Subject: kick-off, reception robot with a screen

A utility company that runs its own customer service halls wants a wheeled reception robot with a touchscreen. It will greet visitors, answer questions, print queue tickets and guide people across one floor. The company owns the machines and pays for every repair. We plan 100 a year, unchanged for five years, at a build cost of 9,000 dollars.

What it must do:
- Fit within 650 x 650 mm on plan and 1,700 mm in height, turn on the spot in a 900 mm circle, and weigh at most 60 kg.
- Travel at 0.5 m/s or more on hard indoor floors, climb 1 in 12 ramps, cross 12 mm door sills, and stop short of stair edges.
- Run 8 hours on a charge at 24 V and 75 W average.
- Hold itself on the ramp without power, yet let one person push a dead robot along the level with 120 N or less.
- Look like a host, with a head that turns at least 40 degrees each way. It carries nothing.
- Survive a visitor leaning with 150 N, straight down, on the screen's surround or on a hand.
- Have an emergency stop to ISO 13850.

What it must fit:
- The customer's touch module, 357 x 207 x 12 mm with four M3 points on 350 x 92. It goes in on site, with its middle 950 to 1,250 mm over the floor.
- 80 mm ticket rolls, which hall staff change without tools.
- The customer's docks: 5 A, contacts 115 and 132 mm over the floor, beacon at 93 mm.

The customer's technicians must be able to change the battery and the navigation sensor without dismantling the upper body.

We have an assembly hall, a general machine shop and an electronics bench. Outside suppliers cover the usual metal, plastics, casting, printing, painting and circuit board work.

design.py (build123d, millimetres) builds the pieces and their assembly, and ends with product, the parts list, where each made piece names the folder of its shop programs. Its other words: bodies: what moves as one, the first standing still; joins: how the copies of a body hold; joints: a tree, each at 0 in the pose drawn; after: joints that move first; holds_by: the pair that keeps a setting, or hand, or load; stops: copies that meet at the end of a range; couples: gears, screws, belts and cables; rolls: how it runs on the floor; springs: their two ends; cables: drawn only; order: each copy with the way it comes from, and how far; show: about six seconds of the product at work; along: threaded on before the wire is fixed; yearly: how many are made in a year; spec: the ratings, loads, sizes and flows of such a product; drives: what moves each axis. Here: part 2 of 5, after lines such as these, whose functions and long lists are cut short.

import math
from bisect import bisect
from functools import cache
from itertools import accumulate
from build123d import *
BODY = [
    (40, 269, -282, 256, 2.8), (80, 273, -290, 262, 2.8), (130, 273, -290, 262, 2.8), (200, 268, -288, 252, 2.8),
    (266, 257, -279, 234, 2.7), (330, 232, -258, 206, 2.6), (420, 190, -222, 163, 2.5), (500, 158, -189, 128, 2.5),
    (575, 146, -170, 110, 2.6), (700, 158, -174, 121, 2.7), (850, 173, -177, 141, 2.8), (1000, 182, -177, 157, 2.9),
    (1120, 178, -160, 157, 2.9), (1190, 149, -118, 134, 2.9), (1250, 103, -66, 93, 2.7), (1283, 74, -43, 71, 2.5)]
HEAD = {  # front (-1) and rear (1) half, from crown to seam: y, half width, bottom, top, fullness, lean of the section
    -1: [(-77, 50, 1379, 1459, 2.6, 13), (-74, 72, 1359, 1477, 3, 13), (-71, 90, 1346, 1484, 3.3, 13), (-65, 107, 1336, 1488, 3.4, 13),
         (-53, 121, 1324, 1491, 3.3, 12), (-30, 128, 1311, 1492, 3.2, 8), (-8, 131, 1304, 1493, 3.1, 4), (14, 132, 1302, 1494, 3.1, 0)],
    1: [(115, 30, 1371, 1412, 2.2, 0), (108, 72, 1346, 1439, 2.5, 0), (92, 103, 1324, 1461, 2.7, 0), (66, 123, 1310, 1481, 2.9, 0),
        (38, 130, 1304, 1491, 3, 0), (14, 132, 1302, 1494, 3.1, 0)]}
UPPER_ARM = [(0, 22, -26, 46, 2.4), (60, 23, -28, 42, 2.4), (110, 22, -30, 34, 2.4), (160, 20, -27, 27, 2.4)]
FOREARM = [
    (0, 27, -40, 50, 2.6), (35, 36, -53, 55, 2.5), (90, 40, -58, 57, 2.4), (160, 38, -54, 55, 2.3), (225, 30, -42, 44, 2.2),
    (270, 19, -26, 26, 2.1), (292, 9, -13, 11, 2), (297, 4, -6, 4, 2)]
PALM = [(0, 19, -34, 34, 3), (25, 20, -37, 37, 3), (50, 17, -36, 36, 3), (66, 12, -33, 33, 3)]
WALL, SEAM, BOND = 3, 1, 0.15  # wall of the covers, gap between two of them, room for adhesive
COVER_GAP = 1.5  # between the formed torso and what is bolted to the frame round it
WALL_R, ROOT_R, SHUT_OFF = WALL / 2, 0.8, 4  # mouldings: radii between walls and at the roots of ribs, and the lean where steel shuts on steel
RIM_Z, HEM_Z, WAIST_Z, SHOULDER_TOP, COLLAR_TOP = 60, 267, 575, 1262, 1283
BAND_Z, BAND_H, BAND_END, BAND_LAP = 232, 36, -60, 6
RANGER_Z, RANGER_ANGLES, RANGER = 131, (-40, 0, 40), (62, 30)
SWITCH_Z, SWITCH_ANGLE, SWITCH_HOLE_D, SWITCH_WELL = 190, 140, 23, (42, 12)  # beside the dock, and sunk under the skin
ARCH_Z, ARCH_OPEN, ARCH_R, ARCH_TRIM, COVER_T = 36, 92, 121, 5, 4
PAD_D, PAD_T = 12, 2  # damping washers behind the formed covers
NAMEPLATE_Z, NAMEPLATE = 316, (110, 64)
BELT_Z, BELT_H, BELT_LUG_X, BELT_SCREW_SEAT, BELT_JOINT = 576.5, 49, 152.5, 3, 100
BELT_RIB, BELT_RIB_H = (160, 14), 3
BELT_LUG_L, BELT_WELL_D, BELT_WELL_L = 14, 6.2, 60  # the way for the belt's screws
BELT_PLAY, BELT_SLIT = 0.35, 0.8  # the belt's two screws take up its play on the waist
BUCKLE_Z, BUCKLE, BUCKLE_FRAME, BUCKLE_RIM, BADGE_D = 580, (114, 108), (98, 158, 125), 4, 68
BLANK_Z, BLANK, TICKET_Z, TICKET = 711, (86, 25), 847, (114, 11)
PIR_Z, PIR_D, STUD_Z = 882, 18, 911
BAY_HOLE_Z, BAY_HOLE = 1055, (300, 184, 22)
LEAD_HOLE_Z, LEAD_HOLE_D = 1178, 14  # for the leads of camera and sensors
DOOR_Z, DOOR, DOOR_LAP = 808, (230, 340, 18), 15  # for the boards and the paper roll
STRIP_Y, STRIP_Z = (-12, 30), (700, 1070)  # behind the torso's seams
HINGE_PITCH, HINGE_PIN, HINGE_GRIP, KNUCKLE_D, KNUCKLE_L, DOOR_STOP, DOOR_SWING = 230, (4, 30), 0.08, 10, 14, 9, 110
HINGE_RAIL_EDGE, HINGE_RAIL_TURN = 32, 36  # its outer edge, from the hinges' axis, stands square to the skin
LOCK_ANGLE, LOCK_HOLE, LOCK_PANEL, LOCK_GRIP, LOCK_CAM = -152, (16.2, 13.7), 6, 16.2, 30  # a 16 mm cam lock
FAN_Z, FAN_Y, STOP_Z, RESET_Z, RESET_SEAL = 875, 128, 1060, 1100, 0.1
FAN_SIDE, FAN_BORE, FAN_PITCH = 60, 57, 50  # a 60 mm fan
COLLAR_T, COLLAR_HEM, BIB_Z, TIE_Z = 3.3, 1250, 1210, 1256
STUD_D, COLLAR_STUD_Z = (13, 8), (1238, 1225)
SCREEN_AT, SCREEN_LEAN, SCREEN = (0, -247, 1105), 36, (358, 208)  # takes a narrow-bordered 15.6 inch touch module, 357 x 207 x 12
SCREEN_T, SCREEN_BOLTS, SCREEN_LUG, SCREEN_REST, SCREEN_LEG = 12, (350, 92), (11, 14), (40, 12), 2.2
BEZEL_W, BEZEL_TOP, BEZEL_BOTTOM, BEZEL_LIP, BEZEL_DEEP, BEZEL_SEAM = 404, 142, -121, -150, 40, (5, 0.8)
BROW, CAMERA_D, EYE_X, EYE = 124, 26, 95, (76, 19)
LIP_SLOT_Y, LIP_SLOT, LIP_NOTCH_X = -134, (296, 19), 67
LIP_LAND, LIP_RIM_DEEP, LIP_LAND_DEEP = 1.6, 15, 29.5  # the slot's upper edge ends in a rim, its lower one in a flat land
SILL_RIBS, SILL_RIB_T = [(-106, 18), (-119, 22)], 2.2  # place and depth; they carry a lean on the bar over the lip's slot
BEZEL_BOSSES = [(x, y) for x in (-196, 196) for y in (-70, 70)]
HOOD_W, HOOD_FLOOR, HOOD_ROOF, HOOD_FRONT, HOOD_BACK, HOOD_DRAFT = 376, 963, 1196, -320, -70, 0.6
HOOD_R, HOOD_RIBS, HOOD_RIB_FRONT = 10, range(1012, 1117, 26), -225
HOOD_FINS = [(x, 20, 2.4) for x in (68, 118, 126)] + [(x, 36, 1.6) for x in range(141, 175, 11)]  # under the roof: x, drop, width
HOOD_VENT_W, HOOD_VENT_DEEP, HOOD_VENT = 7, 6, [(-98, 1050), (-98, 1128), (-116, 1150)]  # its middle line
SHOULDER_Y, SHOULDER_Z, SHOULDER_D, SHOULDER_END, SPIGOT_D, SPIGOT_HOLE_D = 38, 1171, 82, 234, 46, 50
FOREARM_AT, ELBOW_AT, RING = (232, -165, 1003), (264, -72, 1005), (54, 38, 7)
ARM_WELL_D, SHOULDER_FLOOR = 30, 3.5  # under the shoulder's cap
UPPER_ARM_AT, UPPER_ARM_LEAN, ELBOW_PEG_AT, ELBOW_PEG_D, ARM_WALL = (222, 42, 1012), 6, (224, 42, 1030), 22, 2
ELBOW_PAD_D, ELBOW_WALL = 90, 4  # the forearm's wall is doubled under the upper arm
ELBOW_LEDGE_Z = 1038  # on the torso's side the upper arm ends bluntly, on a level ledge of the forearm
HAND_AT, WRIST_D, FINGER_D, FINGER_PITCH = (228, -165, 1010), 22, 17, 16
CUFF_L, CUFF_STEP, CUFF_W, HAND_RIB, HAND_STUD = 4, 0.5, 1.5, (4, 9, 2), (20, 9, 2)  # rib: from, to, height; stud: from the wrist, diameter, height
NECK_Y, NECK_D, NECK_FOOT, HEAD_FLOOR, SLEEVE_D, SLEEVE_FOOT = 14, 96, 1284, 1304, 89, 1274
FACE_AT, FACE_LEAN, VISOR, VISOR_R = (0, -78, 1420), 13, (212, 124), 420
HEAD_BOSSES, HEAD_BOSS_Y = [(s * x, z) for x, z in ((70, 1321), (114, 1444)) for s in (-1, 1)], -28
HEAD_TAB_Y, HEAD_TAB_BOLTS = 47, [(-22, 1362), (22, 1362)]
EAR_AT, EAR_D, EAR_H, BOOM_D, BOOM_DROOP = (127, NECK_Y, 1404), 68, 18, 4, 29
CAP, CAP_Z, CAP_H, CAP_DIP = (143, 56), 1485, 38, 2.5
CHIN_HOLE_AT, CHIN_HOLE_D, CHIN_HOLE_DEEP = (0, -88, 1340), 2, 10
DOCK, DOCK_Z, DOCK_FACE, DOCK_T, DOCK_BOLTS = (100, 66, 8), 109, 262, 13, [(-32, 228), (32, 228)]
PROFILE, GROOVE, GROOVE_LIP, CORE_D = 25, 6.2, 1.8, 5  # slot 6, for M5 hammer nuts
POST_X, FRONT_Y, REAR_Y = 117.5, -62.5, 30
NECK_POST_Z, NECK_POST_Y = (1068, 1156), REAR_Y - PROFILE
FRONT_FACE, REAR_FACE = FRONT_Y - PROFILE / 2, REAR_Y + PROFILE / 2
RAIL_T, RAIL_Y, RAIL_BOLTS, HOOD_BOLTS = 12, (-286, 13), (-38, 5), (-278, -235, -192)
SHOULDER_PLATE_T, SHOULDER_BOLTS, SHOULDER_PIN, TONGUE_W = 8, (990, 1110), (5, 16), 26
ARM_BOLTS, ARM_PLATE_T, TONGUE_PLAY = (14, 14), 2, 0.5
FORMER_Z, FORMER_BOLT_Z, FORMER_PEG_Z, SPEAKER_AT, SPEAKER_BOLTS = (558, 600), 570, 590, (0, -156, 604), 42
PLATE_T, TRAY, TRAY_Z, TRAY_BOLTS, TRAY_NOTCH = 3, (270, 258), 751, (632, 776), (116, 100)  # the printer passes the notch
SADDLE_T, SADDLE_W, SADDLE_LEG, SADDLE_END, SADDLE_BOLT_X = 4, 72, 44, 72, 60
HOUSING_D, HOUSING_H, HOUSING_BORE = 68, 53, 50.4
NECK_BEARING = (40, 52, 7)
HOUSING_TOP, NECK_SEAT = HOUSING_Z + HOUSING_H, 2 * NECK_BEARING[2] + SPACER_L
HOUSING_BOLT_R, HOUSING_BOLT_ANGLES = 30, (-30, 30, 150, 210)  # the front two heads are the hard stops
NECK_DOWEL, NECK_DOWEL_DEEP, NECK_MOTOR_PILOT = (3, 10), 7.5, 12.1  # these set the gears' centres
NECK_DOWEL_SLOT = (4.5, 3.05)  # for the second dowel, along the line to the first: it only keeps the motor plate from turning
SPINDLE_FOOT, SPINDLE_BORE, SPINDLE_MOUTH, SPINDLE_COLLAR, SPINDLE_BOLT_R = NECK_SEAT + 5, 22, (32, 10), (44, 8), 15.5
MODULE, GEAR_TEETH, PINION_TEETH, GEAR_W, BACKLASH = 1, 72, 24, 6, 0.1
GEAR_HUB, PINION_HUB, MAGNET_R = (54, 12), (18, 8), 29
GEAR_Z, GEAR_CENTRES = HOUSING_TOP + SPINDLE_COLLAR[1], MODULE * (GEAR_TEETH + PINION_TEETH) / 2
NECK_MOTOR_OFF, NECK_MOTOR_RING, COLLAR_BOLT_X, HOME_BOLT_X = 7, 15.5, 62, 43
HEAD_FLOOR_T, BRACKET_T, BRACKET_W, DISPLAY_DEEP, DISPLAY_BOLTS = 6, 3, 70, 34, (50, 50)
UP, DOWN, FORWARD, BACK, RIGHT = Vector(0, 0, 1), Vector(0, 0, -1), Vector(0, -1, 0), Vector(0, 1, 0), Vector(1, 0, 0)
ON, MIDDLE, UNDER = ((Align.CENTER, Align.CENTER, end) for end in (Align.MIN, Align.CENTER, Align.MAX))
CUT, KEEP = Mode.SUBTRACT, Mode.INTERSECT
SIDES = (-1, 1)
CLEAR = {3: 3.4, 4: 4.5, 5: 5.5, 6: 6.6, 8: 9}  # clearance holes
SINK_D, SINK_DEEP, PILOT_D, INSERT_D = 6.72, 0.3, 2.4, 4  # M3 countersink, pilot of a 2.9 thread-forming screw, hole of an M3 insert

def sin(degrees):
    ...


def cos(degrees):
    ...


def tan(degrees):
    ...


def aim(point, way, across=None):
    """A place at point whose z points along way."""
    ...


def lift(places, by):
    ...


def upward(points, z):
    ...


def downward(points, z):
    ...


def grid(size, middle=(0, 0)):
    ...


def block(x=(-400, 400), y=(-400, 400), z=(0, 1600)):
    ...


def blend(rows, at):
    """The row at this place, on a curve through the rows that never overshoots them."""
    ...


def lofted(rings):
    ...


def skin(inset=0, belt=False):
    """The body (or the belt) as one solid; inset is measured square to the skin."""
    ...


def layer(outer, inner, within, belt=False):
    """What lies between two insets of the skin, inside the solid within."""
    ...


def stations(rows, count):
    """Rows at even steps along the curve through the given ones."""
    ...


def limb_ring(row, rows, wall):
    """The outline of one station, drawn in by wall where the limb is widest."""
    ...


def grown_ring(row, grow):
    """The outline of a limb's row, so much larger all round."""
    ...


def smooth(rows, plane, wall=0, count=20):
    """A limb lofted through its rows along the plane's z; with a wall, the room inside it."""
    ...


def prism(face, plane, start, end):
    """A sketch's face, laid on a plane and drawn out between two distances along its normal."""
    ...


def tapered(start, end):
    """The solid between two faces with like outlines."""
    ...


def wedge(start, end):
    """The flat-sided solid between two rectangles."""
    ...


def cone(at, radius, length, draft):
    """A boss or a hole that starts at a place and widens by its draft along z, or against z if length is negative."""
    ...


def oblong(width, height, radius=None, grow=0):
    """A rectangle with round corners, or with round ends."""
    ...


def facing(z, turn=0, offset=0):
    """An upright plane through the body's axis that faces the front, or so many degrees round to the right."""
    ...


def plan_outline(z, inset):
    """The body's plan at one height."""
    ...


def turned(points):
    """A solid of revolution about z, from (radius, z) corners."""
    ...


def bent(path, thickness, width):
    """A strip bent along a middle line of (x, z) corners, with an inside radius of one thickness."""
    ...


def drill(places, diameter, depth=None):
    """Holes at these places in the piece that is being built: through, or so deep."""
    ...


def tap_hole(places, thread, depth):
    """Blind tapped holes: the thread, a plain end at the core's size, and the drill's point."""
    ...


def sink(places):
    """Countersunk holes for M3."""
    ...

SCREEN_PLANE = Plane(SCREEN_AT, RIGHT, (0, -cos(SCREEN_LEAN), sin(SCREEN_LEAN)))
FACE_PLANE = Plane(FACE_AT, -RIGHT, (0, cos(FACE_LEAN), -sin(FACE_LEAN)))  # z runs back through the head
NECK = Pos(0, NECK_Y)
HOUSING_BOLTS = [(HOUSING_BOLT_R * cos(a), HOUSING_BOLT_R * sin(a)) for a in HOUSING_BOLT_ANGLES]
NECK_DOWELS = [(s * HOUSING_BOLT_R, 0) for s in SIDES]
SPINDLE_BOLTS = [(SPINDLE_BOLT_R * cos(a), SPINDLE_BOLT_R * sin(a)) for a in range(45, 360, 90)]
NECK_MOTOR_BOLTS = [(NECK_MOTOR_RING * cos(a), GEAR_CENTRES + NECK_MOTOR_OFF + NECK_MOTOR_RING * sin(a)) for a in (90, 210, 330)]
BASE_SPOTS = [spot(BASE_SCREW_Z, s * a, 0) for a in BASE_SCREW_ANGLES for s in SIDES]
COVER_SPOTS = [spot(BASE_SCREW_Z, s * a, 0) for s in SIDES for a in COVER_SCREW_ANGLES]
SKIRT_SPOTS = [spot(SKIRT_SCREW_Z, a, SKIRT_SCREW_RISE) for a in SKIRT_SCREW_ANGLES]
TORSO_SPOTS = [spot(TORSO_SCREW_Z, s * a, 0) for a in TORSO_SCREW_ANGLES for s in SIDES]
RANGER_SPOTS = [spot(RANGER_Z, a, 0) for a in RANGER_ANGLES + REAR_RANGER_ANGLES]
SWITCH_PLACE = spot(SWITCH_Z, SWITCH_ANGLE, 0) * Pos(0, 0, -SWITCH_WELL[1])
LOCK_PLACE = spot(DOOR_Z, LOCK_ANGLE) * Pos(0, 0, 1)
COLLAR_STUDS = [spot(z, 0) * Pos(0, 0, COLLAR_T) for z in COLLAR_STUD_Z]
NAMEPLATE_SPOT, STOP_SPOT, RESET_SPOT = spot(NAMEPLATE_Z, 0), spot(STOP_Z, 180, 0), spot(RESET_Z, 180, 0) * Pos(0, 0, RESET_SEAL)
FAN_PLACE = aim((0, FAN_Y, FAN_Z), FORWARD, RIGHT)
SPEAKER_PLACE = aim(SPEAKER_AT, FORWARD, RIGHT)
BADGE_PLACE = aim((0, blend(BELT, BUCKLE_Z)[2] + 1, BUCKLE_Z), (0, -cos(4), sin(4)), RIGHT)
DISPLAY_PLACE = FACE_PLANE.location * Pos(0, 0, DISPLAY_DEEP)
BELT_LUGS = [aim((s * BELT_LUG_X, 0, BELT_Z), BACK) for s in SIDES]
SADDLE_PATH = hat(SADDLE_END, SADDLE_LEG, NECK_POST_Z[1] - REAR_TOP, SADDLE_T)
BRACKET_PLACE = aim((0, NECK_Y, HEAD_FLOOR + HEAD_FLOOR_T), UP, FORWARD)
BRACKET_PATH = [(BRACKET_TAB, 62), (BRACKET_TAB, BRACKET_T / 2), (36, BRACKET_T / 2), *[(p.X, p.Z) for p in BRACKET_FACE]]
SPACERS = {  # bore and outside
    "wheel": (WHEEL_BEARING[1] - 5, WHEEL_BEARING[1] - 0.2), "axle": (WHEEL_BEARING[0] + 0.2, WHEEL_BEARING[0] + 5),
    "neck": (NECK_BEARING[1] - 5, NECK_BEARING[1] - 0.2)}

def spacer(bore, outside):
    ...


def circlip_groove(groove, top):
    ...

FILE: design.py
def waist_former(face, way, spots):
    """Centres the skirt's top and carries a torso shell; it is screwed to two posts at y = face."""
    low, high = FORMER_Z
    whole = prism(plan_outline(WAIST_Z, WALL + 0.8), Plane.XY, low, high)
    with BuildPart() as former:
        add(whole & block(y=sorted((face, way * 400))))
        add(prism(plan_outline(WAIST_Z, WALL + 4), Plane.XY, low + WALL, high) & block(y=sorted((face + way * 5, way * 400))), mode=CUT)
        add(prism(oblong(150, 30), Plane((0, face + way * 27)), low, high), mode=CUT)
        with Locations(*[at * Pos(0, 0, -WALL - PAD_T) for at in spots]):
            Cylinder(6, 9, align=UNDER)
            Cylinder(PAD_D / 2 + 0.5, 4, align=ON, mode=CUT)
            Cylinder(INSERT_D / 2, 7, align=UNDER, mode=CUT)
        bolts = [aim((s * POST_X, face + way * 5, FORMER_BOLT_Z), BACK * way) for s in SIDES]
        drill(bolts, CLEAR[5], 6)
        with Locations(*bolts):  # the key's way in
            Cylinder(5.5, 80, align=ON, mode=CUT)
        with Locations(*[aim((s * POST_X, face + way, FORMER_PEG_Z), FORWARD * way) for s in SIDES]):  # pegs into the posts set its height
            add(pin(CLEAR[6] - 0.3, 11, 0.8))
    return former.part


def make_front_former():
    with BuildPart() as former:
        add(waist_former(FRONT_FACE, -1, TORSO_SPOTS[:2]))
        with Locations(SPEAKER_PLACE):  # speaker baffle
            with Locations((0, -7.5, 0)):
                Box(64, 77, 8, align=UNDER)
            Box(56, 56, 20, align=ON, mode=CUT)
            Cylinder(24.3, 20, align=UNDER, mode=CUT)
        drill([SPEAKER_PLACE * Pos(*p) for p in grid((SPEAKER_BOLTS, SPEAKER_BOLTS))], PILOT_D, 10)
    return former.part


def make_rear_former():
    return waist_former(REAR_FACE, 1, TORSO_SPOTS[2:])


# ---------------------------------------------------------------- neck drive
NECK_CABLE_HOLE, NECK_CABLE_HOLE_D = (0, 14), 19  # behind the neck post, with a grommet


def make_neck_saddle():
    with BuildPart() as saddle:
        add(bent(SADDLE_PATH, SADDLE_T, SADDLE_W))
        drill([(s * SADDLE_BOLT_X, REAR_Y - NECK_Y) for s in SIDES], CLEAR[5])
        drill([(0, NECK_POST_Y - NECK_Y)], CLEAR[6])
        drill([NECK_CABLE_HOLE], NECK_CABLE_HOLE_D)
        drill(HOUSING_BOLTS, 4)
    return saddle.part


HOUSING_INSIDE = [
    (NECK_BEARING[1] / 2 + 0.5, HOUSING_H), (NECK_BEARING[1] / 2, HOUSING_H - 0.5), (NECK_BEARING[1] / 2, HOUSING_H - NECK_SEAT),
    (HOUSING_BORE / 2, HOUSING_H - NECK_SEAT), (HOUSING_BORE / 2, 0)]


def make_neck_housing():
    with BuildPart() as housing:
        add(turned([(HOUSING_D / 2, 0), (HOUSING_D / 2, HOUSING_H), *HOUSING_INSIDE]))
        drill(HOUSING_BOLTS, CLEAR[4])
        drill(upward(NECK_DOWELS, HOUSING_H), NECK_DOWEL[0], NECK_DOWEL_DEEP)
    return housing.part


def make_neck_spacer():
    return spacer(*SPACERS["neck"])


def dowel_slot():
    return Pos(*NECK_DOWELS[1]) * oblong(*NECK_DOWEL_SLOT)


def make_motor_plate(milled=True):
    """Holds the upper bearing down, and carries the neck motor and the collar."""
    with BuildPart() as plate:
        with BuildSketch() as outline:
            half = [(24, -37), (COLLAR_BOLT_X + 9, -9), (COLLAR_BOLT_X + 9, 9), (20, GEAR_CENTRES + 30)]
            Polygon(*half, *[(-x, y) for x, y in half[::-1]], align=None)
            fillet(outline.vertices(), 8)
        extrude(amount=PLATE_T)
        drill([(0, 0)], NECK_BEARING[1] - 4)
        drill(HOUSING_BOLTS, CLEAR[4])
        drill(NECK_DOWELS[:1], NECK_DOWEL[0])
        if milled:
            extrude(dowel_slot(), PLATE_T, UP, mode=CUT)
        drill([(0, GEAR_CENTRES)], NECK_MOTOR_PILOT)  # reamed in one jig with the dowel's hole
        drill(NECK_MOTOR_BOLTS, CLEAR[3])
        drill([(s * COLLAR_BOLT_X, 0) for s in SIDES] + [(HOME_BOLT_X, 0)], 3)
    return plate.part


SPINDLE_GROOVE, SPINDLE_L = (37.5, 1.85), HEAD_FLOOR - HOUSING_TOP  # DIN 471, 40 x 1.75; z = 0 on the upper bearing
SPINDLE_R = NECK_BEARING[0] / 2 - 0.02  # a slip fit: the thin rings are set in retaining compound
SPINDLE_OUTLINE = [
    (SPINDLE_R - 0.5, -SPINDLE_FOOT), (SPINDLE_R, 0.5 - SPINDLE_FOOT), (SPINDLE_R, 0), (SPINDLE_COLLAR[0] / 2, 0),
    (SPINDLE_COLLAR[0] / 2, SPINDLE_COLLAR[1]), (SPINDLE_R, SPINDLE_COLLAR[1]), (SPINDLE_R, SPINDLE_L - 0.5), (SPINDLE_R - 0.5, SPINDLE_L)]
SPINDLE_FUNNEL = [(SPINDLE_MOUTH[0] / 2, -SPINDLE_FOOT), (SPINDLE_BORE / 2, SPINDLE_MOUTH[1] - SPINDLE_FOOT)]  # leads the head's cables in
GEAR_SCREW_Z, PINION_SCREW_Z = GEAR_W + GEAR_HUB[1] / 2, GEAR_W + PINION_HUB[1] / 2
SPINDLE_DIMPLE = aim((0, -NECK_BEARING[0] / 2, SPINDLE_COLLAR[1] + GEAR_SCREW_Z), FORWARD)


def make_neck_spindle():
    with BuildPart() as spindle:
        add(turned([*SPINDLE_FUNNEL[::-1], *SPINDLE_OUTLINE, (SPINDLE_BORE / 2, SPINDLE_L)]))
        add(circlip_groove(SPINDLE_GROOVE, -NECK_SEAT), mode=CUT)
        tap_hole([(x, y, SPINDLE_L) for x, y in SPINDLE_BOLTS], 4, 10)
        drill([SPINDLE_DIMPLE], 4.1, 3)  # takes the point of the gear's set screw
    return spindle.part


def involute_wheel(teeth):
    """Involute teeth of 20 degrees, one of them on x."""
    pitch = MODULE * teeth / 2
    base, root, tip = pitch * cos(20), pitch - 1.25 * MODULE, pitch + MODULE

    def roll(r):
        pressure = math.acos(min(base / r, 1))
        return math.degrees(math.tan(pressure) - pressure)

    def flank(middle, side):
        half = math.degrees((math.pi * MODULE - 2 * BACKLASH) / 4 / pitch) + roll(pitch)
        return [Vector(r * cos(a), r * sin(a)) for r in (root, pitch, tip) for a in [middle + side * (half - roll(r))]]

    edges = []
    for k in range(teeth):
        rising, falling, following = flank(360 * k / teeth, -1), flank(360 * k / teeth, 1)[::-1], flank(360 * (k + 1) / teeth, -1)
        edges += [Edge.make_three_point_arc(*rising), Edge.make_line(rising[2], falling[0]), Edge.make_three_point_arc(*falling), Edge.make_line(falling[2], following[0])]
    return Face(Wire(edges))


def gear(teeth, hub, bore):
    with BuildPart() as wheel:
        extrude(involute_wheel(teeth), GEAR_W, UP, clean=False)
        Cylinder(hub[0] / 2, GEAR_W + hub[1], align=ON)
        drill([(0, 0)], bore)
    return wheel.part


GEAR_SCREW = aim((0, -GEAR_HUB[0] / 2, GEAR_SCREW_Z), FORWARD)
PINION_SCREW = aim((0, PINION_HUB[0] / 2, PINION_SCREW_Z), BACK)


def make_neck_gear():
    with BuildPart() as wheel:
        add(gear(GEAR_TEETH, GEAR_HUB, NECK_BEARING[0]))
        drill([GEAR_SCREW], 4, 10)
        drill([(0, -HOUSING_BOLT_R)], 4)  # reamed H7 for the stop pin, which is m6
        drill([aim((MAGNET_R, 0, 0), DOWN)], 6.1, 3)  # home magnet
    return wheel.part


def make_neck_pinion():
    with BuildPart() as wheel:
        add(gear(PINION_TEETH, PINION_HUB, 6))
        drill([PINION_SCREW], 3, 8)
    return wheel.part


def make_head_bracket():
    with BuildPart() as bracket:
        add(bent(BRACKET_PATH, BRACKET_T, BRACKET_W))
        drill([(0, 0, BRACKET_T)], SPINDLE_BORE, BRACKET_T)
        drill([(x, y, BRACKET_T) for x, y in SPINDLE_BOLTS], CLEAR[4], BRACKET_T)
        drill([BRACKET_PLACE.inverse() * DISPLAY_PLACE * Pos(x, y, BRACKET_T) for x, y in grid(DISPLAY_BOLTS)], CLEAR[3], BRACKET_T)
        drill([BRACKET_PLACE.inverse() * at for at in HEAD_TABS], 3, BRACKET_T)
    return bracket.part


# ---------------------------------------------------------------- formed covers
# Each is a trimmed part of the skin, less windows that are routed along their plane's normal: (outline, plane).
BASE_SPAN, SKIRT_SPAN, TORSO_SPAN = (RIM_Z, HEM_Z - SEAM / 2), (HEM_Z + SEAM / 2, WAIST_Z - SEAM / 2), (WAIST_Z + SEAM / 2, SHOULDER_TOP)
FRONT_HALF, REAR_HALF = (-400, -SEAM / 2), (SEAM / 2, 400)
BAND_SPAN, BAND_HALF = (BAND_Z - BAND_H / 2 - BAND_LAP, BAND_Z + BAND_H / 2 + BAND_LAP), (-400, BAND_END + BAND_LAP / 2)


def formed(span, half=(-400, 400), windows=(), outer=0, inner=WALL):
    with BuildPart() as cover:
        add(layer(outer, inner, block(y=half, z=span)))
        if windows:
            add([prism(outline, plane, 0, 400) for outline, plane in windows], mode=CUT)
    return cover.part


def through(at):
    """The plane through the body's axis that faces as the place at does, with its origin behind that place."""
    plane = Plane(at)
    return plane.offset(-plane.origin.dot(plane.z_dir))


def arch_windows():
    with BuildSketch() as outline:
        Circle(ARCH_OPEN)
        split(bisect_by=Plane.ZX.offset(RIM_Z - ARCH_Z - 10), keep=Keep.TOP)
        fillet(outline.vertices().group_by(Axis.Y)[0], 4)
    return [(outline.face(), facing(ARCH_Z, s * 90)) for s in SIDES]


def lidar_windows():
    """The lidar's slot, in five lengths that overlap."""
    corner = through(RANGER_SPOTS[2]).z_dir
    turn = math.degrees(math.atan2(corner.X, -corner.Y))
    return [(oblong(240, BAND_H, 6), facing(BAND_Z)),
            *[(oblong(290, BAND_H, 6), facing(BAND_Z, s * turn, s * 10)) for s in SIDES],
            *[(oblong(110, BAND_H, 6), facing(BAND_Z, s * 90, s * (BAND_END - 55))) for s in SIDES]]


def base_front_windows():
    return [(oblong(*RANGER), through(at)) for at in RANGER_SPOTS[:3]] + lidar_windows() + arch_windows()


def base_rear_windows():
    return [(oblong(*DOCK), facing(DOCK_Z, 180)), (oblong(SWITCH_WELL[0], SWITCH_WELL[0]), through(SWITCH_PLACE)),
            *[(oblong(*RANGER), through(at)) for at in RANGER_SPOTS[3:]], *arch_windows()]


def torso_front_windows():
    return [(oblong(*size), facing(z)) for size, z in (
        (BAY_HOLE, BAY_HOLE_Z), (TICKET, TICKET_Z), (BLANK, BLANK_Z), ((40, 40), SPEAKER_AT[2]), ((PIR_D, PIR_D), PIR_Z), ((STUD_D[1],) * 2, STUD_Z),
        ((LEAD_HOLE_D, LEAD_HOLE_D), LEAD_HOLE_Z))]


def torso_rear_windows():
    return [(oblong(*DOOR), facing(DOOR_Z, 180)), (oblong(22.3, 22.3), facing(STOP_Z, 180)), (oblong(16.2, 16.2), facing(RESET_Z, 180)),
            *[(oblong(SPIGOT_HOLE_D, SPIGOT_HOLE_D), facing(SHOULDER_Z, s * 90, s * SHOULDER_Y)) for s in SIDES]]


def make_base_front():
    with BuildPart() as cover:
        add(formed(BASE_SPAN, FRONT_HALF, base_front_windows()))
        sink(BASE_SPOTS[:4])
        drill([at * Pos(0, 0, 2) for at in COVER_SPOTS[::2]], CLEAR[4], 8)
    return cover.part


def make_base_rear():
    with BuildPart() as cover:
        add(formed(BASE_SPAN, REAR_HALF, base_rear_windows()))
        sink(BASE_SPOTS[4:])
        drill([at * Pos(0, 0, 2) for at in COVER_SPOTS[1::2]], CLEAR[4], 8)
    return cover.part


BAND_INSET = (WALL + BOND, WALL + BOND + 2)


def make_lidar_band():
    """Of cast infrared filter acrylic, which looks black and passes 90% at the lidar's 905 nm; it is formed on a polished tool, and not painted."""
    return formed(BAND_SPAN, BAND_HALF, (), *BAND_INSET)


def make_skirt():
    with BuildPart() as cover:
        add(formed(SKIRT_SPAN))
        sink(SKIRT_SPOTS)
    return cover.part


def make_torso_front():
    with BuildPart() as cover:
        add(formed(TORSO_SPAN, FRONT_HALF, torso_front_windows()))
        sink(TORSO_SPOTS[:2])
    return cover.part


def make_torso_rear():
    with BuildPart() as cover:
        add(formed(TORSO_SPAN, REAR_HALF, torso_rear_windows()))
        sink(TORSO_SPOTS[2:])
    return cover.part


def visor_outline(grow=0):
    with BuildSketch() as outline:
        Rectangle(400, 400)
        for s in SIDES:
            for middle, radius in (((0, s * (VISOR[1] / 2 - 560)), 560), ((s * (VISOR[0] / 2 - 230), 0), 230)):
                with Locations(middle):
                    Circle(radius + grow, mode=KEEP)
        fillet([v for v in outline.vertices() if abs(v.X) > 1 and abs(v.Y) > 1], 27 + grow)
    return outline.face()


def visor_dome(inset):
    """A cap of the visor's sphere, about z with its crown near the origin."""
    with BuildPart() as dome:
        with BuildSketch(Plane.XZ):
            with BuildLine():
                arc = CenterArc((0, -VISOR_R), VISOR_R - inset, 90, -21)
                Polyline(arc @ 1, ((arc @ 1).X, -60), (0, -60), arc @ 0)
            make_face()
        revolve(axis=Axis.Z)
    return dome.part


VISOR_PLANE = Plane(FACE_AT, RIGHT, -FACE_PLANE.z_dir)


def make_visor():
    with BuildPart() as visor:
        add(visor_dome(0) - visor_dome(WALL))
        add(prism(visor_outline(), Plane.XY, -40, 10), mode=KEEP)
    return visor.part


# ---------------------------------------------------------------- printed trim of base and torso
def arch(radius, side=1):
    return prism(oblong(2 * radius, 2 * radius), facing(ARCH_Z, side * 90), 150, 300) & block(z=(RIM_Z, HEM_Z))


@cache
def make_right_wheel_cover():
    with BuildPart() as cover:
        add(layer(-COVER_T, -BOND, arch(ARCH_R)))
        sink([at * Pos(0, 0, COVER_T) for at in COVER_SPOTS[2:]])
    return cover.part


@cache
def make_right_arch_trim():
    with BuildPart() as trim:
        add(layer(-COVER_T - 1, -BOND, arch(ARCH_R + ARCH_TRIM) - arch(ARCH_R + 0.1)))
    return trim.part


def mirrored(piece):
    with BuildPart() as other:
        add(mirror(piece, Plane.YZ, mode=Mode.PRIVATE))
    return other.part


def make_left_wheel_cover():
    return mirrored(make_right_wheel_cover())


def make_left_arch_trim():
    return mirrored(make_right_arch_trim())


RANGER_DEEP, RANGER_EYES = 12, 26


def make_ranger_bezel():
    with BuildPart() as bezel:
        extrude(oblong(*RANGER, grow=-0.15), -RANGER_DEEP - 1, UP)
        with Locations((0, 0, -400)):  # crowned like the base
            Cylinder(400, 40, rotation=(90, 0, 0), mode=KEEP)
        add(block(z=(-40, -RANGER_DEEP)), mode=CUT)
        drill([(s * RANGER_EYES / 2, 0) for s in SIDES], 16.3)
    return bezel.part


def make_switch_well():
    """Glued behind the base's rear cover; the rocker stays 7 under the skin."""
    (across, deep), floor = SWITCH_WELL, Plane(SWITCH_PLACE)
    with BuildPart() as well:
        add(skin(0) & prism(oblong(across, across, grow=-0.2), floor, -2, 2 * deep))
        add(layer(WALL + BOND, WALL + 2.5, prism(oblong(across, across, grow=7), floor, -2, 2 * deep)))
        drill(lift([SWITCH_PLACE], 2 * deep), across - 5, 2 * deep)
        drill([SWITCH_PLACE], SWITCH_HOLE_D, 2)
    return well.part


def nameplate_outline(grow=0):
    with BuildSketch() as outline:
        Rectangle(NAMEPLATE[0] + 2 * grow, NAMEPLATE[1] + 2 * grow)
        chamfer(outline.vertices(), 8 + 0.6 * grow)
    return outline.face()


def make_nameplate_frame():
    with BuildPart() as frame:
        add(prism(nameplate_outline(), Plane(NAMEPLATE_SPOT), -15, 4))
        add(skin(-BOND), mode=CUT)
        add(prism(nameplate_outline(-4), Plane(NAMEPLATE_SPOT), 2, 5), mode=CUT)
    return frame.part


def make_nameplate():
    with BuildPart() as plate:
        extrude(nameplate_outline(-4.2), 2, UP)
    return plate.part


def make_blank():
    """Closes the opening for an optional depth camera."""
    plane = facing(BLANK_Z)
    with BuildPart() as blank:
        add(layer(0, WALL + 1, prism(oblong(*BLANK, grow=-0.6), plane, 100, 200)))
        add(layer(WALL + BOND, WALL + 2.5, prism(oblong(*BLANK, grow=6), plane, 100, 200)))
    return blank.part


def stud(diameter):
    with BuildPart() as button:
        with Locations((0, 0, -2.5)):
            Cylinder(diameter / 2 - 0.1, 4, align=ON)
        fillet(button.edges().group_by(Axis.Z)[-1], 1.2)
    return button.part


def make_large_stud():
    return stud(STUD_D[0])


@cache
def make_small_stud():
    return stud(STUD_D[1])


def belt_half(outline, way):
    with BuildPart() as belt:
        half = prism(outline, facing(BELT_Z, 90 + 90 * way), BELT_SLIT / 2, 250)
        add(skin(0, True) & half)
        for s in SIDES:  # a raised rib along each hip
            add(skin(-BELT_RIB_H, True) & (prism(oblong(*BELT_RIB), facing(BELT_Z, s * 90), 120, 200) & half))
        for at in BELT_LUGS:
            with Locations(at * Pos(0, 0, way * (BELT_LUG_L + BELT_SLIT) / 2)):
                Cylinder(5, BELT_LUG_L)
        add(skin(-BELT_PLAY), mode=CUT)
    return belt.part


def belt_lap(gap):
    """The room that the buckle's frame takes of the belt: its ends lap over the straps."""
    end, lap = BELT_JOINT + gap, BELT_JOINT - 8 + gap
    return block(x=(-end, end)) - (skin(4 + gap, True) - block(x=(-lap, lap)))


@cache
def belt_front():
    top, wide, high = BUCKLE_FRAME
    with BuildSketch() as outline:
        Rectangle(400, BELT_H)
        with Locations((0, BUCKLE_Z - BELT_Z)):
            half = [(top / 2, -high / 2), (wide / 2 + 6, -22), (wide / 2 + 6, 18), (top / 2, high / 2)]
            Polygon(*half, *[(-x, y) for x, y in half[::-1]], align=None)
        fillet([v for v in outline.vertices() if abs(v.X) < 150], 14)
    return belt_half(outline.face(), -1)


def make_buckle_frame():
    with BuildPart() as frame:
        add(belt_front() & belt_lap(0))
        add(prism(oblong(*BUCKLE, 26, 0.3), facing(BUCKLE_Z), 100, 250) - skin(2, True), mode=CUT)
        add(prism(oblong(*BUCKLE, 26, -7), facing(BUCKLE_Z), 100, 250), mode=CUT)  # the speaker sounds through here
    return frame.part


@cache
def make_right_belt_strap():
    with BuildPart() as strap:
        add((belt_front() & block(x=(0, 400))) - belt_lap(BOND))
        drill(BELT_LUGS[1:], PILOT_D, 10)
    return strap.part


def make_left_belt_strap():
    return mirrored(make_right_belt_strap())


def make_belt_rear():
    with BuildPart() as belt:
        add(belt_half(Face.make_rect(400, BELT_H), 1))
        drill(lift(BELT_LUGS, BELT_WELL_L), BELT_WELL_D, BELT_WELL_L - BELT_SCREW_SEAT)
        with BuildSketch(facing(BELT_Z, 180).offset(BELT_LUG_L + BELT_SLIT / 2)):  # behind each lug the well is an open groove
            with Locations(*[(s * (BELT_LUG_X + BELT_WELL_D / 2), 0) for s in SIDES]):
                SlotCenterToCenter(BELT_WELL_D, BELT_WELL_D)
        extrude(amount=BELT_WELL_L, mode=CUT)
        drill([at * Pos(0, 0, 4) for at in BELT_LUGS], 3.2, 5)
    return belt.part


def make_buckle():
    ring = oblong(*BUCKLE, 26, -10).outer_wire()
    with BuildPart() as buckle:
        add(layer(-2.5, 2 - BOND, prism(oblong(*BUCKLE, 26), facing(BUCKLE_Z), 100, 250), True))
        border = (oblong(*BUCKLE, 26, 1) - oblong(*BUCKLE, 26, -BUCKLE_RIM)).face()
        add(prism(border, facing(BUCKLE_Z), 100, 250) - skin(-1, True), mode=CUT)  # the face steps down to its rim
        with Locations(BADGE_PLACE):
            Cylinder(BADGE_D / 2 + 2, 3, align=UNDER)
            Cylinder(BADGE_D / 2 + 0.15, 10, align=ON, mode=CUT)
        drill([facing(BUCKLE_Z).location * Pos(ring @ (k / 40)) * Pos(0, 0, 200) for k in range(40)], 2.4, 40)
    return buckle.part


def make_badge():
    with BuildPart() as badge:
        Cylinder(BADGE_D / 2, 4, align=ON)
    return badge.part


def door_prism(grow):
    return prism(oblong(*DOOR, grow), facing(DOOR_Z, 180), 30, 200)


def hinge_places():
    """The two hinges, on one axis (z) that runs just outside the skin along the door's right edge."""
    x, points = (DOOR[0] - KNUCKLE_D - SEAM) / 2, []
    for t in SIDES:
        z, half, _, back, n = blend(BODY, DOOR_Z + t * HINGE_PITCH / 2)
        points.append(Vector(x, back * (1 - (x / half) ** n) ** (1 / n) + 0.7 * KNUCKLE_D, z))
    return [aim(point, points[1] - points[0], RIGHT) for point in points]


HINGES, KNUCKLE_R, KNUCKLE_GAP, DOOR_RAIL_L = hinge_places(), KNUCKLE_D / 2, 0.4, HINGE_PITCH + 50


def door_rail(start, end):
    """A strip that is glued behind the rear shell, between two places along x."""
    return layer(WALL + BOND, 2 * WALL + 1, block((start, end), (60, 200), (DOOR_Z - DOOR_RAIL_L / 2, DOOR_Z + DOOR_RAIL_L / 2)))

def make_hinge_rail():
    edge, span = DOOR[0] / 2, (-KNUCKLE_L / 2, KNUCKLE_L / 2)
    with BuildPart() as rail:
        add(door_rail(edge + 1, edge + DOOR_LAP + 8))
        split(bisect_by=Plane(HINGES[0] * Rot(0, 0, -HINGE_RAIL_TURN) * Plane.YZ.offset(HINGE_RAIL_EDGE).location), keep=Keep.BOTTOM)
        for at in HINGES:
            add(at * block((0, 18), (-27, 0), span) & skin(WALL + 1))
            with Locations(at):
                add(block((-KNUCKLE_R, KNUCKLE_R), (-27, 0), span))
                Cylinder(KNUCKLE_R, KNUCKLE_L)
                add(Rot(0, 0, -DOOR_SWING) * block((-DOOR_STOP, 0), (0, KNUCKLE_R - 0.5), span))  # the open door rests on this
                Cylinder(HINGE_PIN[0] / 2 + 0.2, KNUCKLE_L, mode=CUT)
    return rail.part


def make_lock_rail():
    """The shut door lies on it, and the lock's cam turns behind its striker."""
    edge = -DOOR[0] / 2
    with BuildPart() as rail:
        with BuildSketch(Plane(LOCK_PLACE * Plane.YZ.offset(LOCK_CAM - 8).location)):  # the striker, with a ramp for the cam
            Polygon((-8, 0), (-8, -LOCK_GRIP), (7, -LOCK_GRIP), (15, 2 - LOCK_GRIP), (15, 0), align=None)
        extrude(amount=10, dir=Plane(LOCK_PLACE).x_dir)
        add(skin(WALL + 1), mode=KEEP)
        add(door_rail(edge - DOOR_LAP, edge + DOOR_LAP))
    return rail.part


def make_door():
    bolts, notch = [FAN_PLACE * Pos(*p) for p in grid((FAN_PITCH, FAN_PITCH))], KNUCKLE_L / 2 + KNUCKLE_GAP
    with BuildPart() as door:
        add(layer(0, WALL + BOND, door_prism(-0.7)))
        add((prism(oblong(FAN_SIDE, FAN_SIDE, 4), Plane(FAN_PLACE), -30, 0) - prism(oblong(FAN_BORE, FAN_BORE), Plane(FAN_PLACE), -31, 1)) & skin(1))  # duct
        drill(bolts, 2.8, 10)
        vents = [(width, FAN_Z + 9 * k) for k, width in enumerate((40, 50, 54, 50, 40), -2)] + [(120, DOOR_Z - 100 - 9 * k) for k in range(4)]
        add([prism(oblong(width, 4.5), facing(z, 180), 100, 200) for width, z in vents], mode=CUT)
        for at in HINGES:
            add(at * block((-DOOR_STOP, KNUCKLE_R - 1), (-16, 0), (-HINGE_PIN[1] / 2, HINGE_PIN[1] / 2)) - skin(1))
            with Locations(at):
                Cylinder(KNUCKLE_R, HINGE_PIN[1])
                Cylinder((HINGE_PIN[0] - HINGE_GRIP) / 2, HINGE_PIN[1], mode=CUT)
                add(block((-KNUCKLE_R - KNUCKLE_GAP, 20), (-30, 20), (-notch, notch)), mode=CUT)
        with Locations(LOCK_PLACE):  # flat seats for the lock's head and nut
            Cylinder(12, LOCK_PANEL, align=UNDER)
        with BuildSketch(Plane(LOCK_PLACE)):
            Circle(LOCK_HOLE[0] / 2)
            Rectangle(2 * LOCK_HOLE[0], LOCK_HOLE[1], mode=KEEP)
        extrude(amount=-LOCK_PANEL, mode=CUT)
    return door.part


@cache
def make_right_seam_strip():
    """Glued to the rear shell; it laps behind the front one, and keeps the two flush."""
    with BuildPart() as strip:
        add(layer(WALL + BOND, WALL + 2.5, block((0, 400), STRIP_Y, STRIP_Z)))
    return strip.part


def make_left_seam_strip():
    return mirrored(make_right_seam_strip())


def make_collar():
    with BuildSketch() as bib:
        with BuildLine():
            edge = Spline((75, COLLAR_HEM + 1), (54, COLLAR_HEM - 3), (37, COLLAR_HEM - 12), (23, BIB_Z + 12), (18, BIB_Z))
            mirror(edge, Plane.YZ)
            Line(edge @ 0, (-75, COLLAR_HEM + 1))
            Line(edge @ 1, (-18, BIB_Z))
        make_face()
    bolts = [NECK * Pos(s * COLLAR_BOLT_X, 0, HOUSING_TOP + PLATE_T) for s in SIDES]
    with BuildPart() as collar:
        add(skin(-COLLAR_T) & (block(z=(COLLAR_HEM, COLLAR_TOP)) + prism(bib.face(), facing(0), 0, 200)))
        add(skin(-COVER_GAP) & block(z=(0, COLLAR_TOP - WALL)), mode=CUT)
        with Locations(*bolts):  # legs down to the motor plate
            Cylinder(6.5, COLLAR_TOP - HOUSING_TOP - PLATE_T - 1, align=ON)
        drill([at * Pos(0, 0, 75) for at in bolts], 8.5, 70)
        drill(bolts, CLEAR[3])
        drill([NECK * Pos(0, 0, COLLAR_TOP)], SLEEVE_D + 2)
        for at, diameter in zip(COLLAR_STUDS, STUD_D):
            drill([at * Pos(0, 0, 2)], diameter, 8)
    return collar.part


def make_bow_tie():
    with BuildSketch() as outline:
        with BuildLine():
            ThreePointArc((-31, 10), (0, 8), (31, 10))
            ThreePointArc((-27, -9), (0, -3), (27, -9))
            Line((-31, 10), (-27, -9))
            Line((31, 10), (27, -9))
        make_face()
        fillet(outline.vertices(), 2.5)
    with BuildPart() as tie:
        add(layer(-COLLAR_T - 2.5, -COLLAR_T - BOND, prism(outline.face(), facing(TIE_Z), 0, 200)))
    return tie.part


# ---------------------------------------------------------------- screen bay
def bezel_section(deep, inset=0):
    """In the screen's coordinates; sides and top have 1.5 degrees of draft."""
    side, bottom = inset - deep * tan(1.5), BEZEL_BOTTOM + (BEZEL_LIP - BEZEL_BOTTOM) * deep / BEZEL_DEEP + 1.25 * inset
    return Pos(0, (BEZEL_TOP - side + bottom) / 2, -deep) * oblong(BEZEL_W - 2 * side, BEZEL_TOP - side - bottom, 14 - side)


def bezel_slice(start, end, inset=0):
    return tapered(bezel_section(start, inset), bezel_section(end, inset))


def bezel_room(wall=WALL):
    with BuildPart() as room:
        add(bezel_slice(wall, BEZEL_DEEP, wall))
        fillet(room.faces().sort_by(Axis.Z)[-1].edges(), WALL_R)
    return room.part


def lip_notches():
    return [prism(Pos(s * LIP_NOTCH_X, BEZEL_LIP) * oblong(18, 16, 1), Plane.XY, -BEZEL_DEEP, 2.5 - BEZEL_DEEP) for s in SIDES]


def lip_slot(depth, land=0, grow=0):
    """The slot's outline from the bezel's face to a depth; a land takes from its lower edge."""
    size = LIP_SLOT[0], LIP_SLOT[1] - land
    return tapered(*[Pos(0, LIP_SLOT_Y + land / 2, -deep) * oblong(*size, 3, grow - deep * tan(1.5)) for deep in (0, depth)])


def screen_pocket():
    return tapered(oblong(*SCREEN, 2), Pos(0, 0, -SCREEN_T) * oblong(*SCREEN, 2, -SCREEN_T * tan(1)))


def screen_seat(side):
    """Two lugs beside the opening and a rest in its lower corner. The screen drops in from the front; with the bezel off, four M3 screws go in from behind."""
    edge, sill, foot = SCREEN[0] / 2 + SCREEN_LEG, -SCREEN[1] / 2 - SCREEN_LEG, SCREEN_T + WALL

    def section(size, y, down, deep):
        """The sides that face the opening lean by SHUT_OFF, the backs by one degree."""
        more = (foot - deep) * (tan(SHUT_OFF) - tan(1))
        return Pos(side * (edge - size[0] / 2 - more), y + down * more, -deep) * oblong(*size, 1.5, more - deep * tan(1))

    pads = [(SCREEN_LUG, t * SCREEN_BOLTS[1] / 2, 0) for t in SIDES] + [(SCREEN_REST, sill + SCREEN_REST[1] / 2, 1)]
    return [tapered(section(*pad, 1), section(*pad, foot)) for pad in pads]


def sill_rib(y, depth):
    ends = [Pos(0, y, -deep) * Face.make_rect(BEZEL_W, SILL_RIB_T - 2 * deep * tan(HOOD_DRAFT)) for deep in (1, depth)]
    return tapered(*ends) & bezel_room(WALL / 2)


def make_screen_bezel():
    seam, step = BEZEL_SEAM
    with BuildPart() as bezel:
        add(bezel_slice(0, seam, step))  # the seam behind the front frame is a step
        fillet(bezel.faces().sort_by(Axis.Z)[-1].edges(), 2.5)
        add(bezel_slice(seam, BEZEL_DEEP))
        add(bezel_room(), mode=CUT)
        for x, y in BEZEL_BOSSES:  # bosses for inserts, joined to the wall and cored down to the face
            add(tapered(*[Pos(x + math.copysign(2.2, x), y, -deep) * oblong(12, 8, 2, grow) for deep, grow in ((BEZEL_DEEP, 0), (1, 0.5))]) & bezel_room(WALL / 2))
        add([cone(at, INSERT_D / 2, WALL - BEZEL_DEEP, -0.6) for at in downward(BEZEL_BOSSES, -BEZEL_DEEP)], mode=CUT)
        add([pad for s in SIDES for pad in screen_seat(s)])
        add([sill_rib(*rib) for rib in SILL_RIBS])
        add(screen_pocket(), mode=CUT)
        drill(upward(grid(SCREEN_BOLTS), -SCREEN_T), CLEAR[3], WALL)
        drill([(0, BROW)], CAMERA_D, WALL)
        for s in SIDES:
            extrude(Pos(s * EYE_X, BROW) * oblong(*EYE), 2, DOWN, mode=CUT)
            extrude(Pos(s * EYE_X, BROW) * oblong(*EYE, grow=-3), WALL, DOWN, mode=CUT)
        add(lip_notches(), mode=CUT)
        add(lip_slot(LIP_RIM_DEEP, grow=LIP_LAND) & bezel_room(WALL / 2))
        add([lip_slot(LIP_LAND_DEEP), lip_slot(BEZEL_DEEP, LIP_LAND)], mode=CUT)
    return bezel.part


def make_eye_window():
    with BuildPart() as window:
        extrude(oblong(*EYE, grow=-0.15), 2, UP)
    return window.part


MOUTH, HOOD_PULL = SCREEN_PLANE.offset(-BEZEL_DEEP), Vector(0, cos(HOOD_DRAFT), -sin(HOOD_DRAFT))
FLANGE_SCREWS = [MOUTH.location * aim((x, y, -WALL * abs(HOOD_PULL.dot(MOUTH.z_dir))), DOWN) for x, y in BEZEL_BOSSES]
FLOOR_SCREWS = downward([(s * POST_X, y) for s in SIDES for y in HOOD_BOLTS], HOOD_FLOOR)


def hood(inset):
    """The housing's tub. It leaves its mould a little downward, so that its floor can be level."""
    def section(y):
        draft = (y - HOOD_FRONT) * tan(HOOD_DRAFT)
        height = HOOD_ROOF - HOOD_FLOOR - 2 * draft
        return Plane.XZ.offset(-y) * Pos(0, HOOD_FLOOR + height / 2) * Face.make_rect(HOOD_W - 2 * (draft + inset), height - 2 * inset)

    with BuildPart() as tub:
        add(wedge(section(HOOD_FRONT), section(HOOD_BACK - inset)))
        fillet(tub.edges().group_by(Axis.Y)[1], HOOD_R - inset)
    return tub.part


def hood_vent():
    """In (y, z): an upright slot, whose top bends forward. It is routed after moulding, so that the mould needs no slides."""
    with BuildSketch() as slot:
        for start, end in zip(HOOD_VENT, HOOD_VENT[1:]):
            SlotCenterPoint((Vector(start) + Vector(end)) / 2, end, HOOD_VENT_W)
    return slot.face()


def hood_rib(side, z):
    front = max(HOOD_RIB_FRONT, MOUTH.origin.Y + (z - MOUTH.origin.Z) * tan(SCREEN_LEAN))
    ends = [(front, HOOD_W / 2 - 16, 1.2), (HOOD_BACK - 1, BAY_HOLE[0] / 2 - 8, 1.2 + 2 * tan(HOOD_DRAFT) * (HOOD_BACK - front))]
    return wedge(*[Face(Wire.make_polygon([(side * x, y, z - drop) for x, drop in ((tip, 0), (200, 0), (200, thick), (tip, thick))])) for y, tip, thick in ends])


def hood_fin(x, drop, width):
    ends = [(-170, 0), (HOOD_BACK - 1, 1)]
    return wedge(*[Plane.XZ.offset(-y) * Pos(x, HOOD_ROOF - 2.4 * more) * Face.make_rect(width + 2.2 * more, 2 * drop) for y, more in ends])


def hood_room():
    """The inside of the tub, less its ribs and fins, with every corner between them rounded."""
    webs = [hood_rib(s, z) for s in SIDES for z in HOOD_RIBS] + [hood_fin(s * x, drop, width) for s in SIDES for x, drop, width in HOOD_FINS]
    with BuildPart() as room:
        add(hood(WALL))
        fillet(room.faces().sort_by(Axis.Y)[-1].edges(), WALL_R)
        add(webs, mode=CUT)
        fillet(room.edges(Select.NEW), ROOT_R)
    return room.part


def make_screen_housing(machined=True):
    with BuildPart() as housing:
        add(hood(0))
        fillet(housing.faces().sort_by(Axis.Y)[-1].edges(), 5)
        add(Solid.extrude(SCREEN_PLANE * bezel_section(BEZEL_DEEP), HOOD_PULL * WALL))  # flange
        split(bisect_by=MOUTH, keep=Keep.BOTTOM)
        fillet([edge for face in housing.faces() for wire in face.inner_wires() for edge in wire.edges()], WALL_R)  # where the tub leaves the flange
        add(hood_room(), mode=CUT)
        add(skin(-COVER_GAP), mode=CUT)
        if machined:
            add([prism(hood_vent(), Plane.YZ, s * (HOOD_W / 2 - HOOD_VENT_DEEP), s * HOOD_W) for s in SIDES], mode=CUT)
            drill(lift(FLANGE_SCREWS, 1), CLEAR[3], WALL + 2)
            drill(FLOOR_SCREWS, CLEAR[5], WALL)
    return housing.part


# ---------------------------------------------------------------- arms
SHOULDER = aim((0, SHOULDER_Y, SHOULDER_Z), RIGHT, BACK)
SPIGOT_X, ARM_BOLT_X = POST_X + PROFILE / 2 + SHOULDER_PLATE_T, 150
RING_X = SHOULDER_END - RING[2] + 1.5
RING_PLACES = [SHOULDER * Pos(0, 0, RING_X), aim(ELBOW_AT, RIGHT)]


def shoulder_ball(wall):
    big = SHOULDER_D / 2 - wall
    with BuildPart() as ball:
        with BuildSketch(SHOULDER * Plane.XZ.location):
            with BuildLine():
                start, end = (186, RING_X - SHOULDER_FLOOR) if wall else (125, SHOULDER_END)
                side = Spline((big - (3 if wall else 10), start), *([] if wall else [(big - 7, 172)]), (big, 203), (big - 4, 221 - wall), (big - (8 if wall else 12), end))
                Polyline(side @ 1, (0, end), (0, start), side @ 0)
            make_face()
        revolve(axis=Axis(SHOULDER.position, RIGHT))
    return ball.part


def forearm(wall):
    return smooth(FOREARM, Plane(FOREARM_AT, -RIGHT, BACK), wall, 18)


def cuff(inset):
    """The outline of the forearm's front, drawn in by inset and carried forward."""
    plane = Plane(FOREARM_AT, -RIGHT, BACK)
    return lofted([[plane.from_local_coords(p + UP * z) for p in grown_ring(FOREARM[0], -inset)] for z in (-CUFF_L, 1)])


def arm_shank(wall):
    plane = Plane(UPPER_ARM_AT, (cos(UPPER_ARM_LEAN), 0, sin(UPPER_ARM_LEAN)), (-sin(UPPER_ARM_LEAN), 0, cos(UPPER_ARM_LEAN)))
    return smooth(UPPER_ARM, plane, wall, 8)


def upper_arm(wall):
    return shoulder_ball(wall) + (arm_shank(wall) - block(z=(0, ELBOW_LEDGE_Z + BOND + wall))) - forearm(-BOND - wall)


def ring_seat(at):
    return at * turned([(RING[1] / 2 - 0.15, 0), (RING[0] / 2 + 0.15, 0), (RING[0] / 2 + 0.15, 20), (RING[1] / 2 - 0.15, 20)])


@cache
def make_right_upper_arm():
    cheek, fork = SHOULDER_PLATE_T - 1, (TONGUE_W + TONGUE_PLAY) / 2
    with BuildPart() as arm:
        add(upper_arm(0) - upper_arm(ARM_WALL))
        add(skin(-COVER_GAP), mode=CUT)
        with Locations(SHOULDER * Pos(0, 0, SPIGOT_X - cheek)):  # spigot, through the torso to the shoulder plate
            Cylinder(SPIGOT_D / 2, 48 + cheek, align=ON)
        with BuildSketch(Plane((SPIGOT_X, SHOULDER_Y, SHOULDER_Z))):  # its two cheeks straddle the plate's tongue, and take the arm's torque
            half = [(0, fork), (1 - cheek, fork), (-cheek, fork + 1)]
            Polygon(*half, *[(x, -y) for x, y in half[::-1]], align=None)
        extrude(amount=SPIGOT_D / 2 + 1, both=True, mode=CUT)
        with Locations(ELBOW_PEG_AT):  # locates the forearm
            Cylinder(ELBOW_PEG_D / 2 - 0.1, 28, align=ON)
            Cylinder(ELBOW_PEG_D / 2 - WALL, 40, align=ON, mode=CUT)
        drill([SHOULDER * Pos(0, 0, 250)], ARM_WELL_D, 250 - ARM_BOLT_X)  # well for the four screws
        drill([SHOULDER * Pos(x, y, ARM_BOLT_X) for x, y in grid(ARM_BOLTS)], CLEAR[5], 20)
        drill([RING_PLACES[0] * Pos(0, 0, 20)], RING[0] + 0.3, 20)
    return arm.part


@cache
def make_right_forearm():
    with BuildPart() as arm:
        pad = Solid.make_cylinder(ELBOW_PAD_D / 2, 50, Plane(ELBOW_PEG_AT).offset(-10)) - forearm(ELBOW_WALL)
        add(forearm(0) + (arm_shank(0) & block(z=(0, ELBOW_LEDGE_Z))) - (forearm(ARM_WALL) - pad))
        with Locations(RING_PLACES[1] * Pos(0, 0, 2)):  # pad behind the elbow's ring
            Cylinder(RING[0] / 2 + 1.5, 5, align=UNDER)
            Cylinder(RING[1] / 2 + 1, 4, align=ON)
        add(ring_seat(RING_PLACES[1]), mode=CUT)
        add(cuff(CUFF_STEP) - cuff(CUFF_STEP + CUFF_W))  # a raised rim round the wrist
        drill([Pos(ELBOW_PEG_AT) * Pos(0, 0, 40)], ELBOW_PEG_D, 42)
        drill([aim(HAND_AT, FORWARD)], WRIST_D, 8)
    return arm.part


def make_left_upper_arm():
    return mirrored(make_right_upper_arm())


def make_left_forearm():
    return mirrored(make_right_forearm())


def make_joint_ring():
    with BuildPart() as ring:
        add(turned([(RING[1] / 2, 0), (RING[0] / 2, 0), (RING[0] / 2, RING[2]), (RING[1] / 2, RING[2])]))
        fillet(ring.edges().group_by(Axis.Z)[-1], 1.5)
    return ring.part


def make_shoulder_cap():
    """Three legs reach into the screws' well and catch 0.6 behind its floor, on ramps that let go when the cap is prised."""
    r, top, wall = RING[1] / 2 - 0.2, RING[2] + 0.5, 1.6
    leg, catch, barb = ARM_WELL_D / 2 - 0.2, 0.15 - SHOULDER_FLOOR, 0.8
    with BuildPart() as cap:
        add(turned([(leg - wall, top - 1), (leg - wall, catch - 4), (leg - 0.3, catch - 4), (leg + barb, catch - barb - 0.4), (leg + barb, catch - barb),
                    (leg, catch), (leg, top - 1)]))
        with PolarLocations(leg, 3):
            Box(14, 17, 40, mode=CUT)
        add(turned([(0, top - wall), (r - 2, top - wall), (r - 2, 0), (r, 0), (r, top), (0, top)]))
        fillet(cap.edges().group_by(Axis.Z)[-1], 1.2)
        with Locations((r, 0)):  # notch for a screwdriver
            Box(2, 5, top, align=ON, mode=CUT)
    return cap.part


def finger(start, end):
    run = Vector(end) - Vector(start)
    with BuildPart() as digit:
        with Locations(aim(start, run)):
            Cylinder(FINGER_D / 2, run.length, align=ON)
        fillet(digit.edges().filter_by(GeomType.CIRCLE), FINGER_D / 2 - 1)
    return digit.part


@cache
def make_right_hand():
    wrist, plane = Vector(HAND_AT), Plane(HAND_AT, RIGHT, FORWARD)
    along, half, _, top, n = blend(PALM, HAND_STUD[0])
    with BuildPart() as hand:
        add(smooth(PALM, plane, 0, 6))
        for k, reach in enumerate((94, 104, 108, 102)):
            rise = FINGER_PITCH * (k - 1.5)
            add(finger(wrist + (2, -44, rise), wrist + (-14, -reach, rise)))
            with Locations(aim(wrist + (0, -along, rise), RIGHT)):  # a row of studs across the back of the hand
                add(pin(HAND_STUD[1], half * (1 - abs(rise / top) ** n) ** (1 / n) + HAND_STUD[2], 1))
        rib = grown_ring(blend(PALM, HAND_RIB[1]), HAND_RIB[2])
        add(lofted([[plane.from_local_coords(p + UP * z) for p in rib] for z in HAND_RIB[:2]]) & block(x=(wrist.X + 5, 400)))
        add(finger(wrist + (0, -8, 26), wrist + (-5, -60, 47)))  # thumb
        with Locations(aim(wrist, FORWARD)):
            Cylinder(WRIST_D / 2 - 0.1, 10, align=UNDER)
        add(smooth(PALM, plane, WALL, 6), mode=CUT)
        drill([aim(wrist + (0, 10, 0), BACK)], 16, 20)
    return hand.part


def make_left_hand():
    return mirrored(make_right_hand())


# ---------------------------------------------------------------- head
def neck_flare(wall):
    r, rise = NECK_D / 2 - wall, HEAD_FLOOR + 0.6 * wall
    with BuildPart() as neck:
        with BuildSketch(Plane.XZ.offset(-NECK_Y)):
            with BuildLine():
                flare = ThreePointArc((r, rise - 14), (r + 4, rise - 3), (r + 15, rise + 4))
                Polyline(flare @ 1, (r + 15, rise + 30), (0, rise + 30), (0, NECK_FOOT - 10 * wall), (r, NECK_FOOT - 10 * wall), flare @ 0)
            make_face()
        revolve(axis=Axis((0, NECK_Y, 0), UP))
    return neck.part


@cache
def head_half(way, wall=0):
    """The front (-1) or rear (1) half of head and neck as a solid; with a wall, the room inside it."""
    rows, rings = HEAD[way], []
    for row in stations(rows, 24):
        y = row[0] - wall * (row[0] - NECK_Y) / abs(rows[0][0] - NECK_Y)
        rings.append([Vector(p.X, y + (p.Y - FACE_AT[2]) * tan(row[5]), p.Y) for p in limb_ring(row, rows, wall)])
    return lofted(rings) + (neck_flare(wall) & block(y=sorted((NECK_Y, way * 400))))


HEAD_JOINTS = [aim((x, HEAD_BOSS_Y, z), BACK) for x, z in HEAD_BOSSES]
HEAD_TABS = [aim((x, HEAD_TAB_Y, z), BACK) for x, z in HEAD_TAB_BOLTS]
EARS = [aim((s * EAR_AT[0], *EAR_AT[1:]), RIGHT * s, (0, -cos(BOOM_DROOP), -sin(BOOM_DROOP)) if s < 0 else DOWN) for s in SIDES]
CAP_PLANE, CHIN_HOLE, TUBE_R, WELL_R = Plane((0, NECK_Y, CAP_Z)), aim(CHIN_HOLE_AT, FORWARD), 5, 3.2


def head_notches():
    """Ears and cap lie half in each shell."""
    return [Solid.make_cylinder(EAR_D / 2 + BOND, 60, Plane(at).offset(-5)) for at in EARS] + [prism(oblong(*CAP, grow=BOND), CAP_PLANE, -2, 60)]


def head_shell(way, room):
    foot = Plane((0, NECK_Y, NECK_FOOT + 0.2), z_dir=(0, -way * sin(1.5), cos(1.5)))  # with draft
    with BuildPart() as shell:
        add(head_half(way) - room)
        add(head_notches(), mode=CUT)
        split(bisect_by=foot, keep=Keep.TOP)
    return shell.part


def visor_pad(grow, inset):
    """What lies in front of the visor's sphere, so far in, and within its outline; the sides have draft along y."""
    def ring(y):
        edge = visor_outline(grow - (y + 60) * tan(1)).outer_wire()
        flat = [edge @ (k / 64) for k in range(64)]
        points = [VISOR_PLANE.from_local_coords((p.X, p.Y, math.sqrt((VISOR_R - WALL) ** 2 - p.length ** 2) - VISOR_R)) for p in flat]
        return [Vector(p.X, y, p.Z) for p in points]

    return lofted([ring(-35), ring(-100)]) - VISOR_PLANE * visor_dome(inset)


def make_head_front(drilled=True):
    ledge, bosses = visor_pad(3.5, 2 * WALL - 0.5), [cone(at, 3, -60, 1) for at in HEAD_JOINTS]
    with BuildPart() as shell:
        add(head_shell(-1, head_half(-1, WALL) - ledge - bosses))
        add(visor_pad(0.8, WALL + BOND), mode=CUT)
        add(visor_pad(-5, 3 * WALL), mode=CUT)
        add([cone(at, PILOT_D / 2, -12, -0.6) for at in HEAD_JOINTS], mode=CUT)
        if drilled:
            drill([CHIN_HOLE], CHIN_HOLE_D, CHIN_HOLE_DEEP)
    return shell.part


def make_head_rear():
    seats = HEAD_JOINTS + HEAD_TABS
    with BuildPart() as shell:
        add(head_shell(1, head_half(1, WALL)))
        add([cone(at, TUBE_R, 140, 1) & (head_half(1, WALL / 2) + block(y=(HEAD_BOSS_Y - 1, NECK_Y))) for at in seats])  # screw tubes
        add([cone(at, WELL_R, 140, 1) for at in lift(seats, WALL)], mode=CUT)
        drill(lift(seats, WALL), CLEAR[3], WALL)
    return shell.part
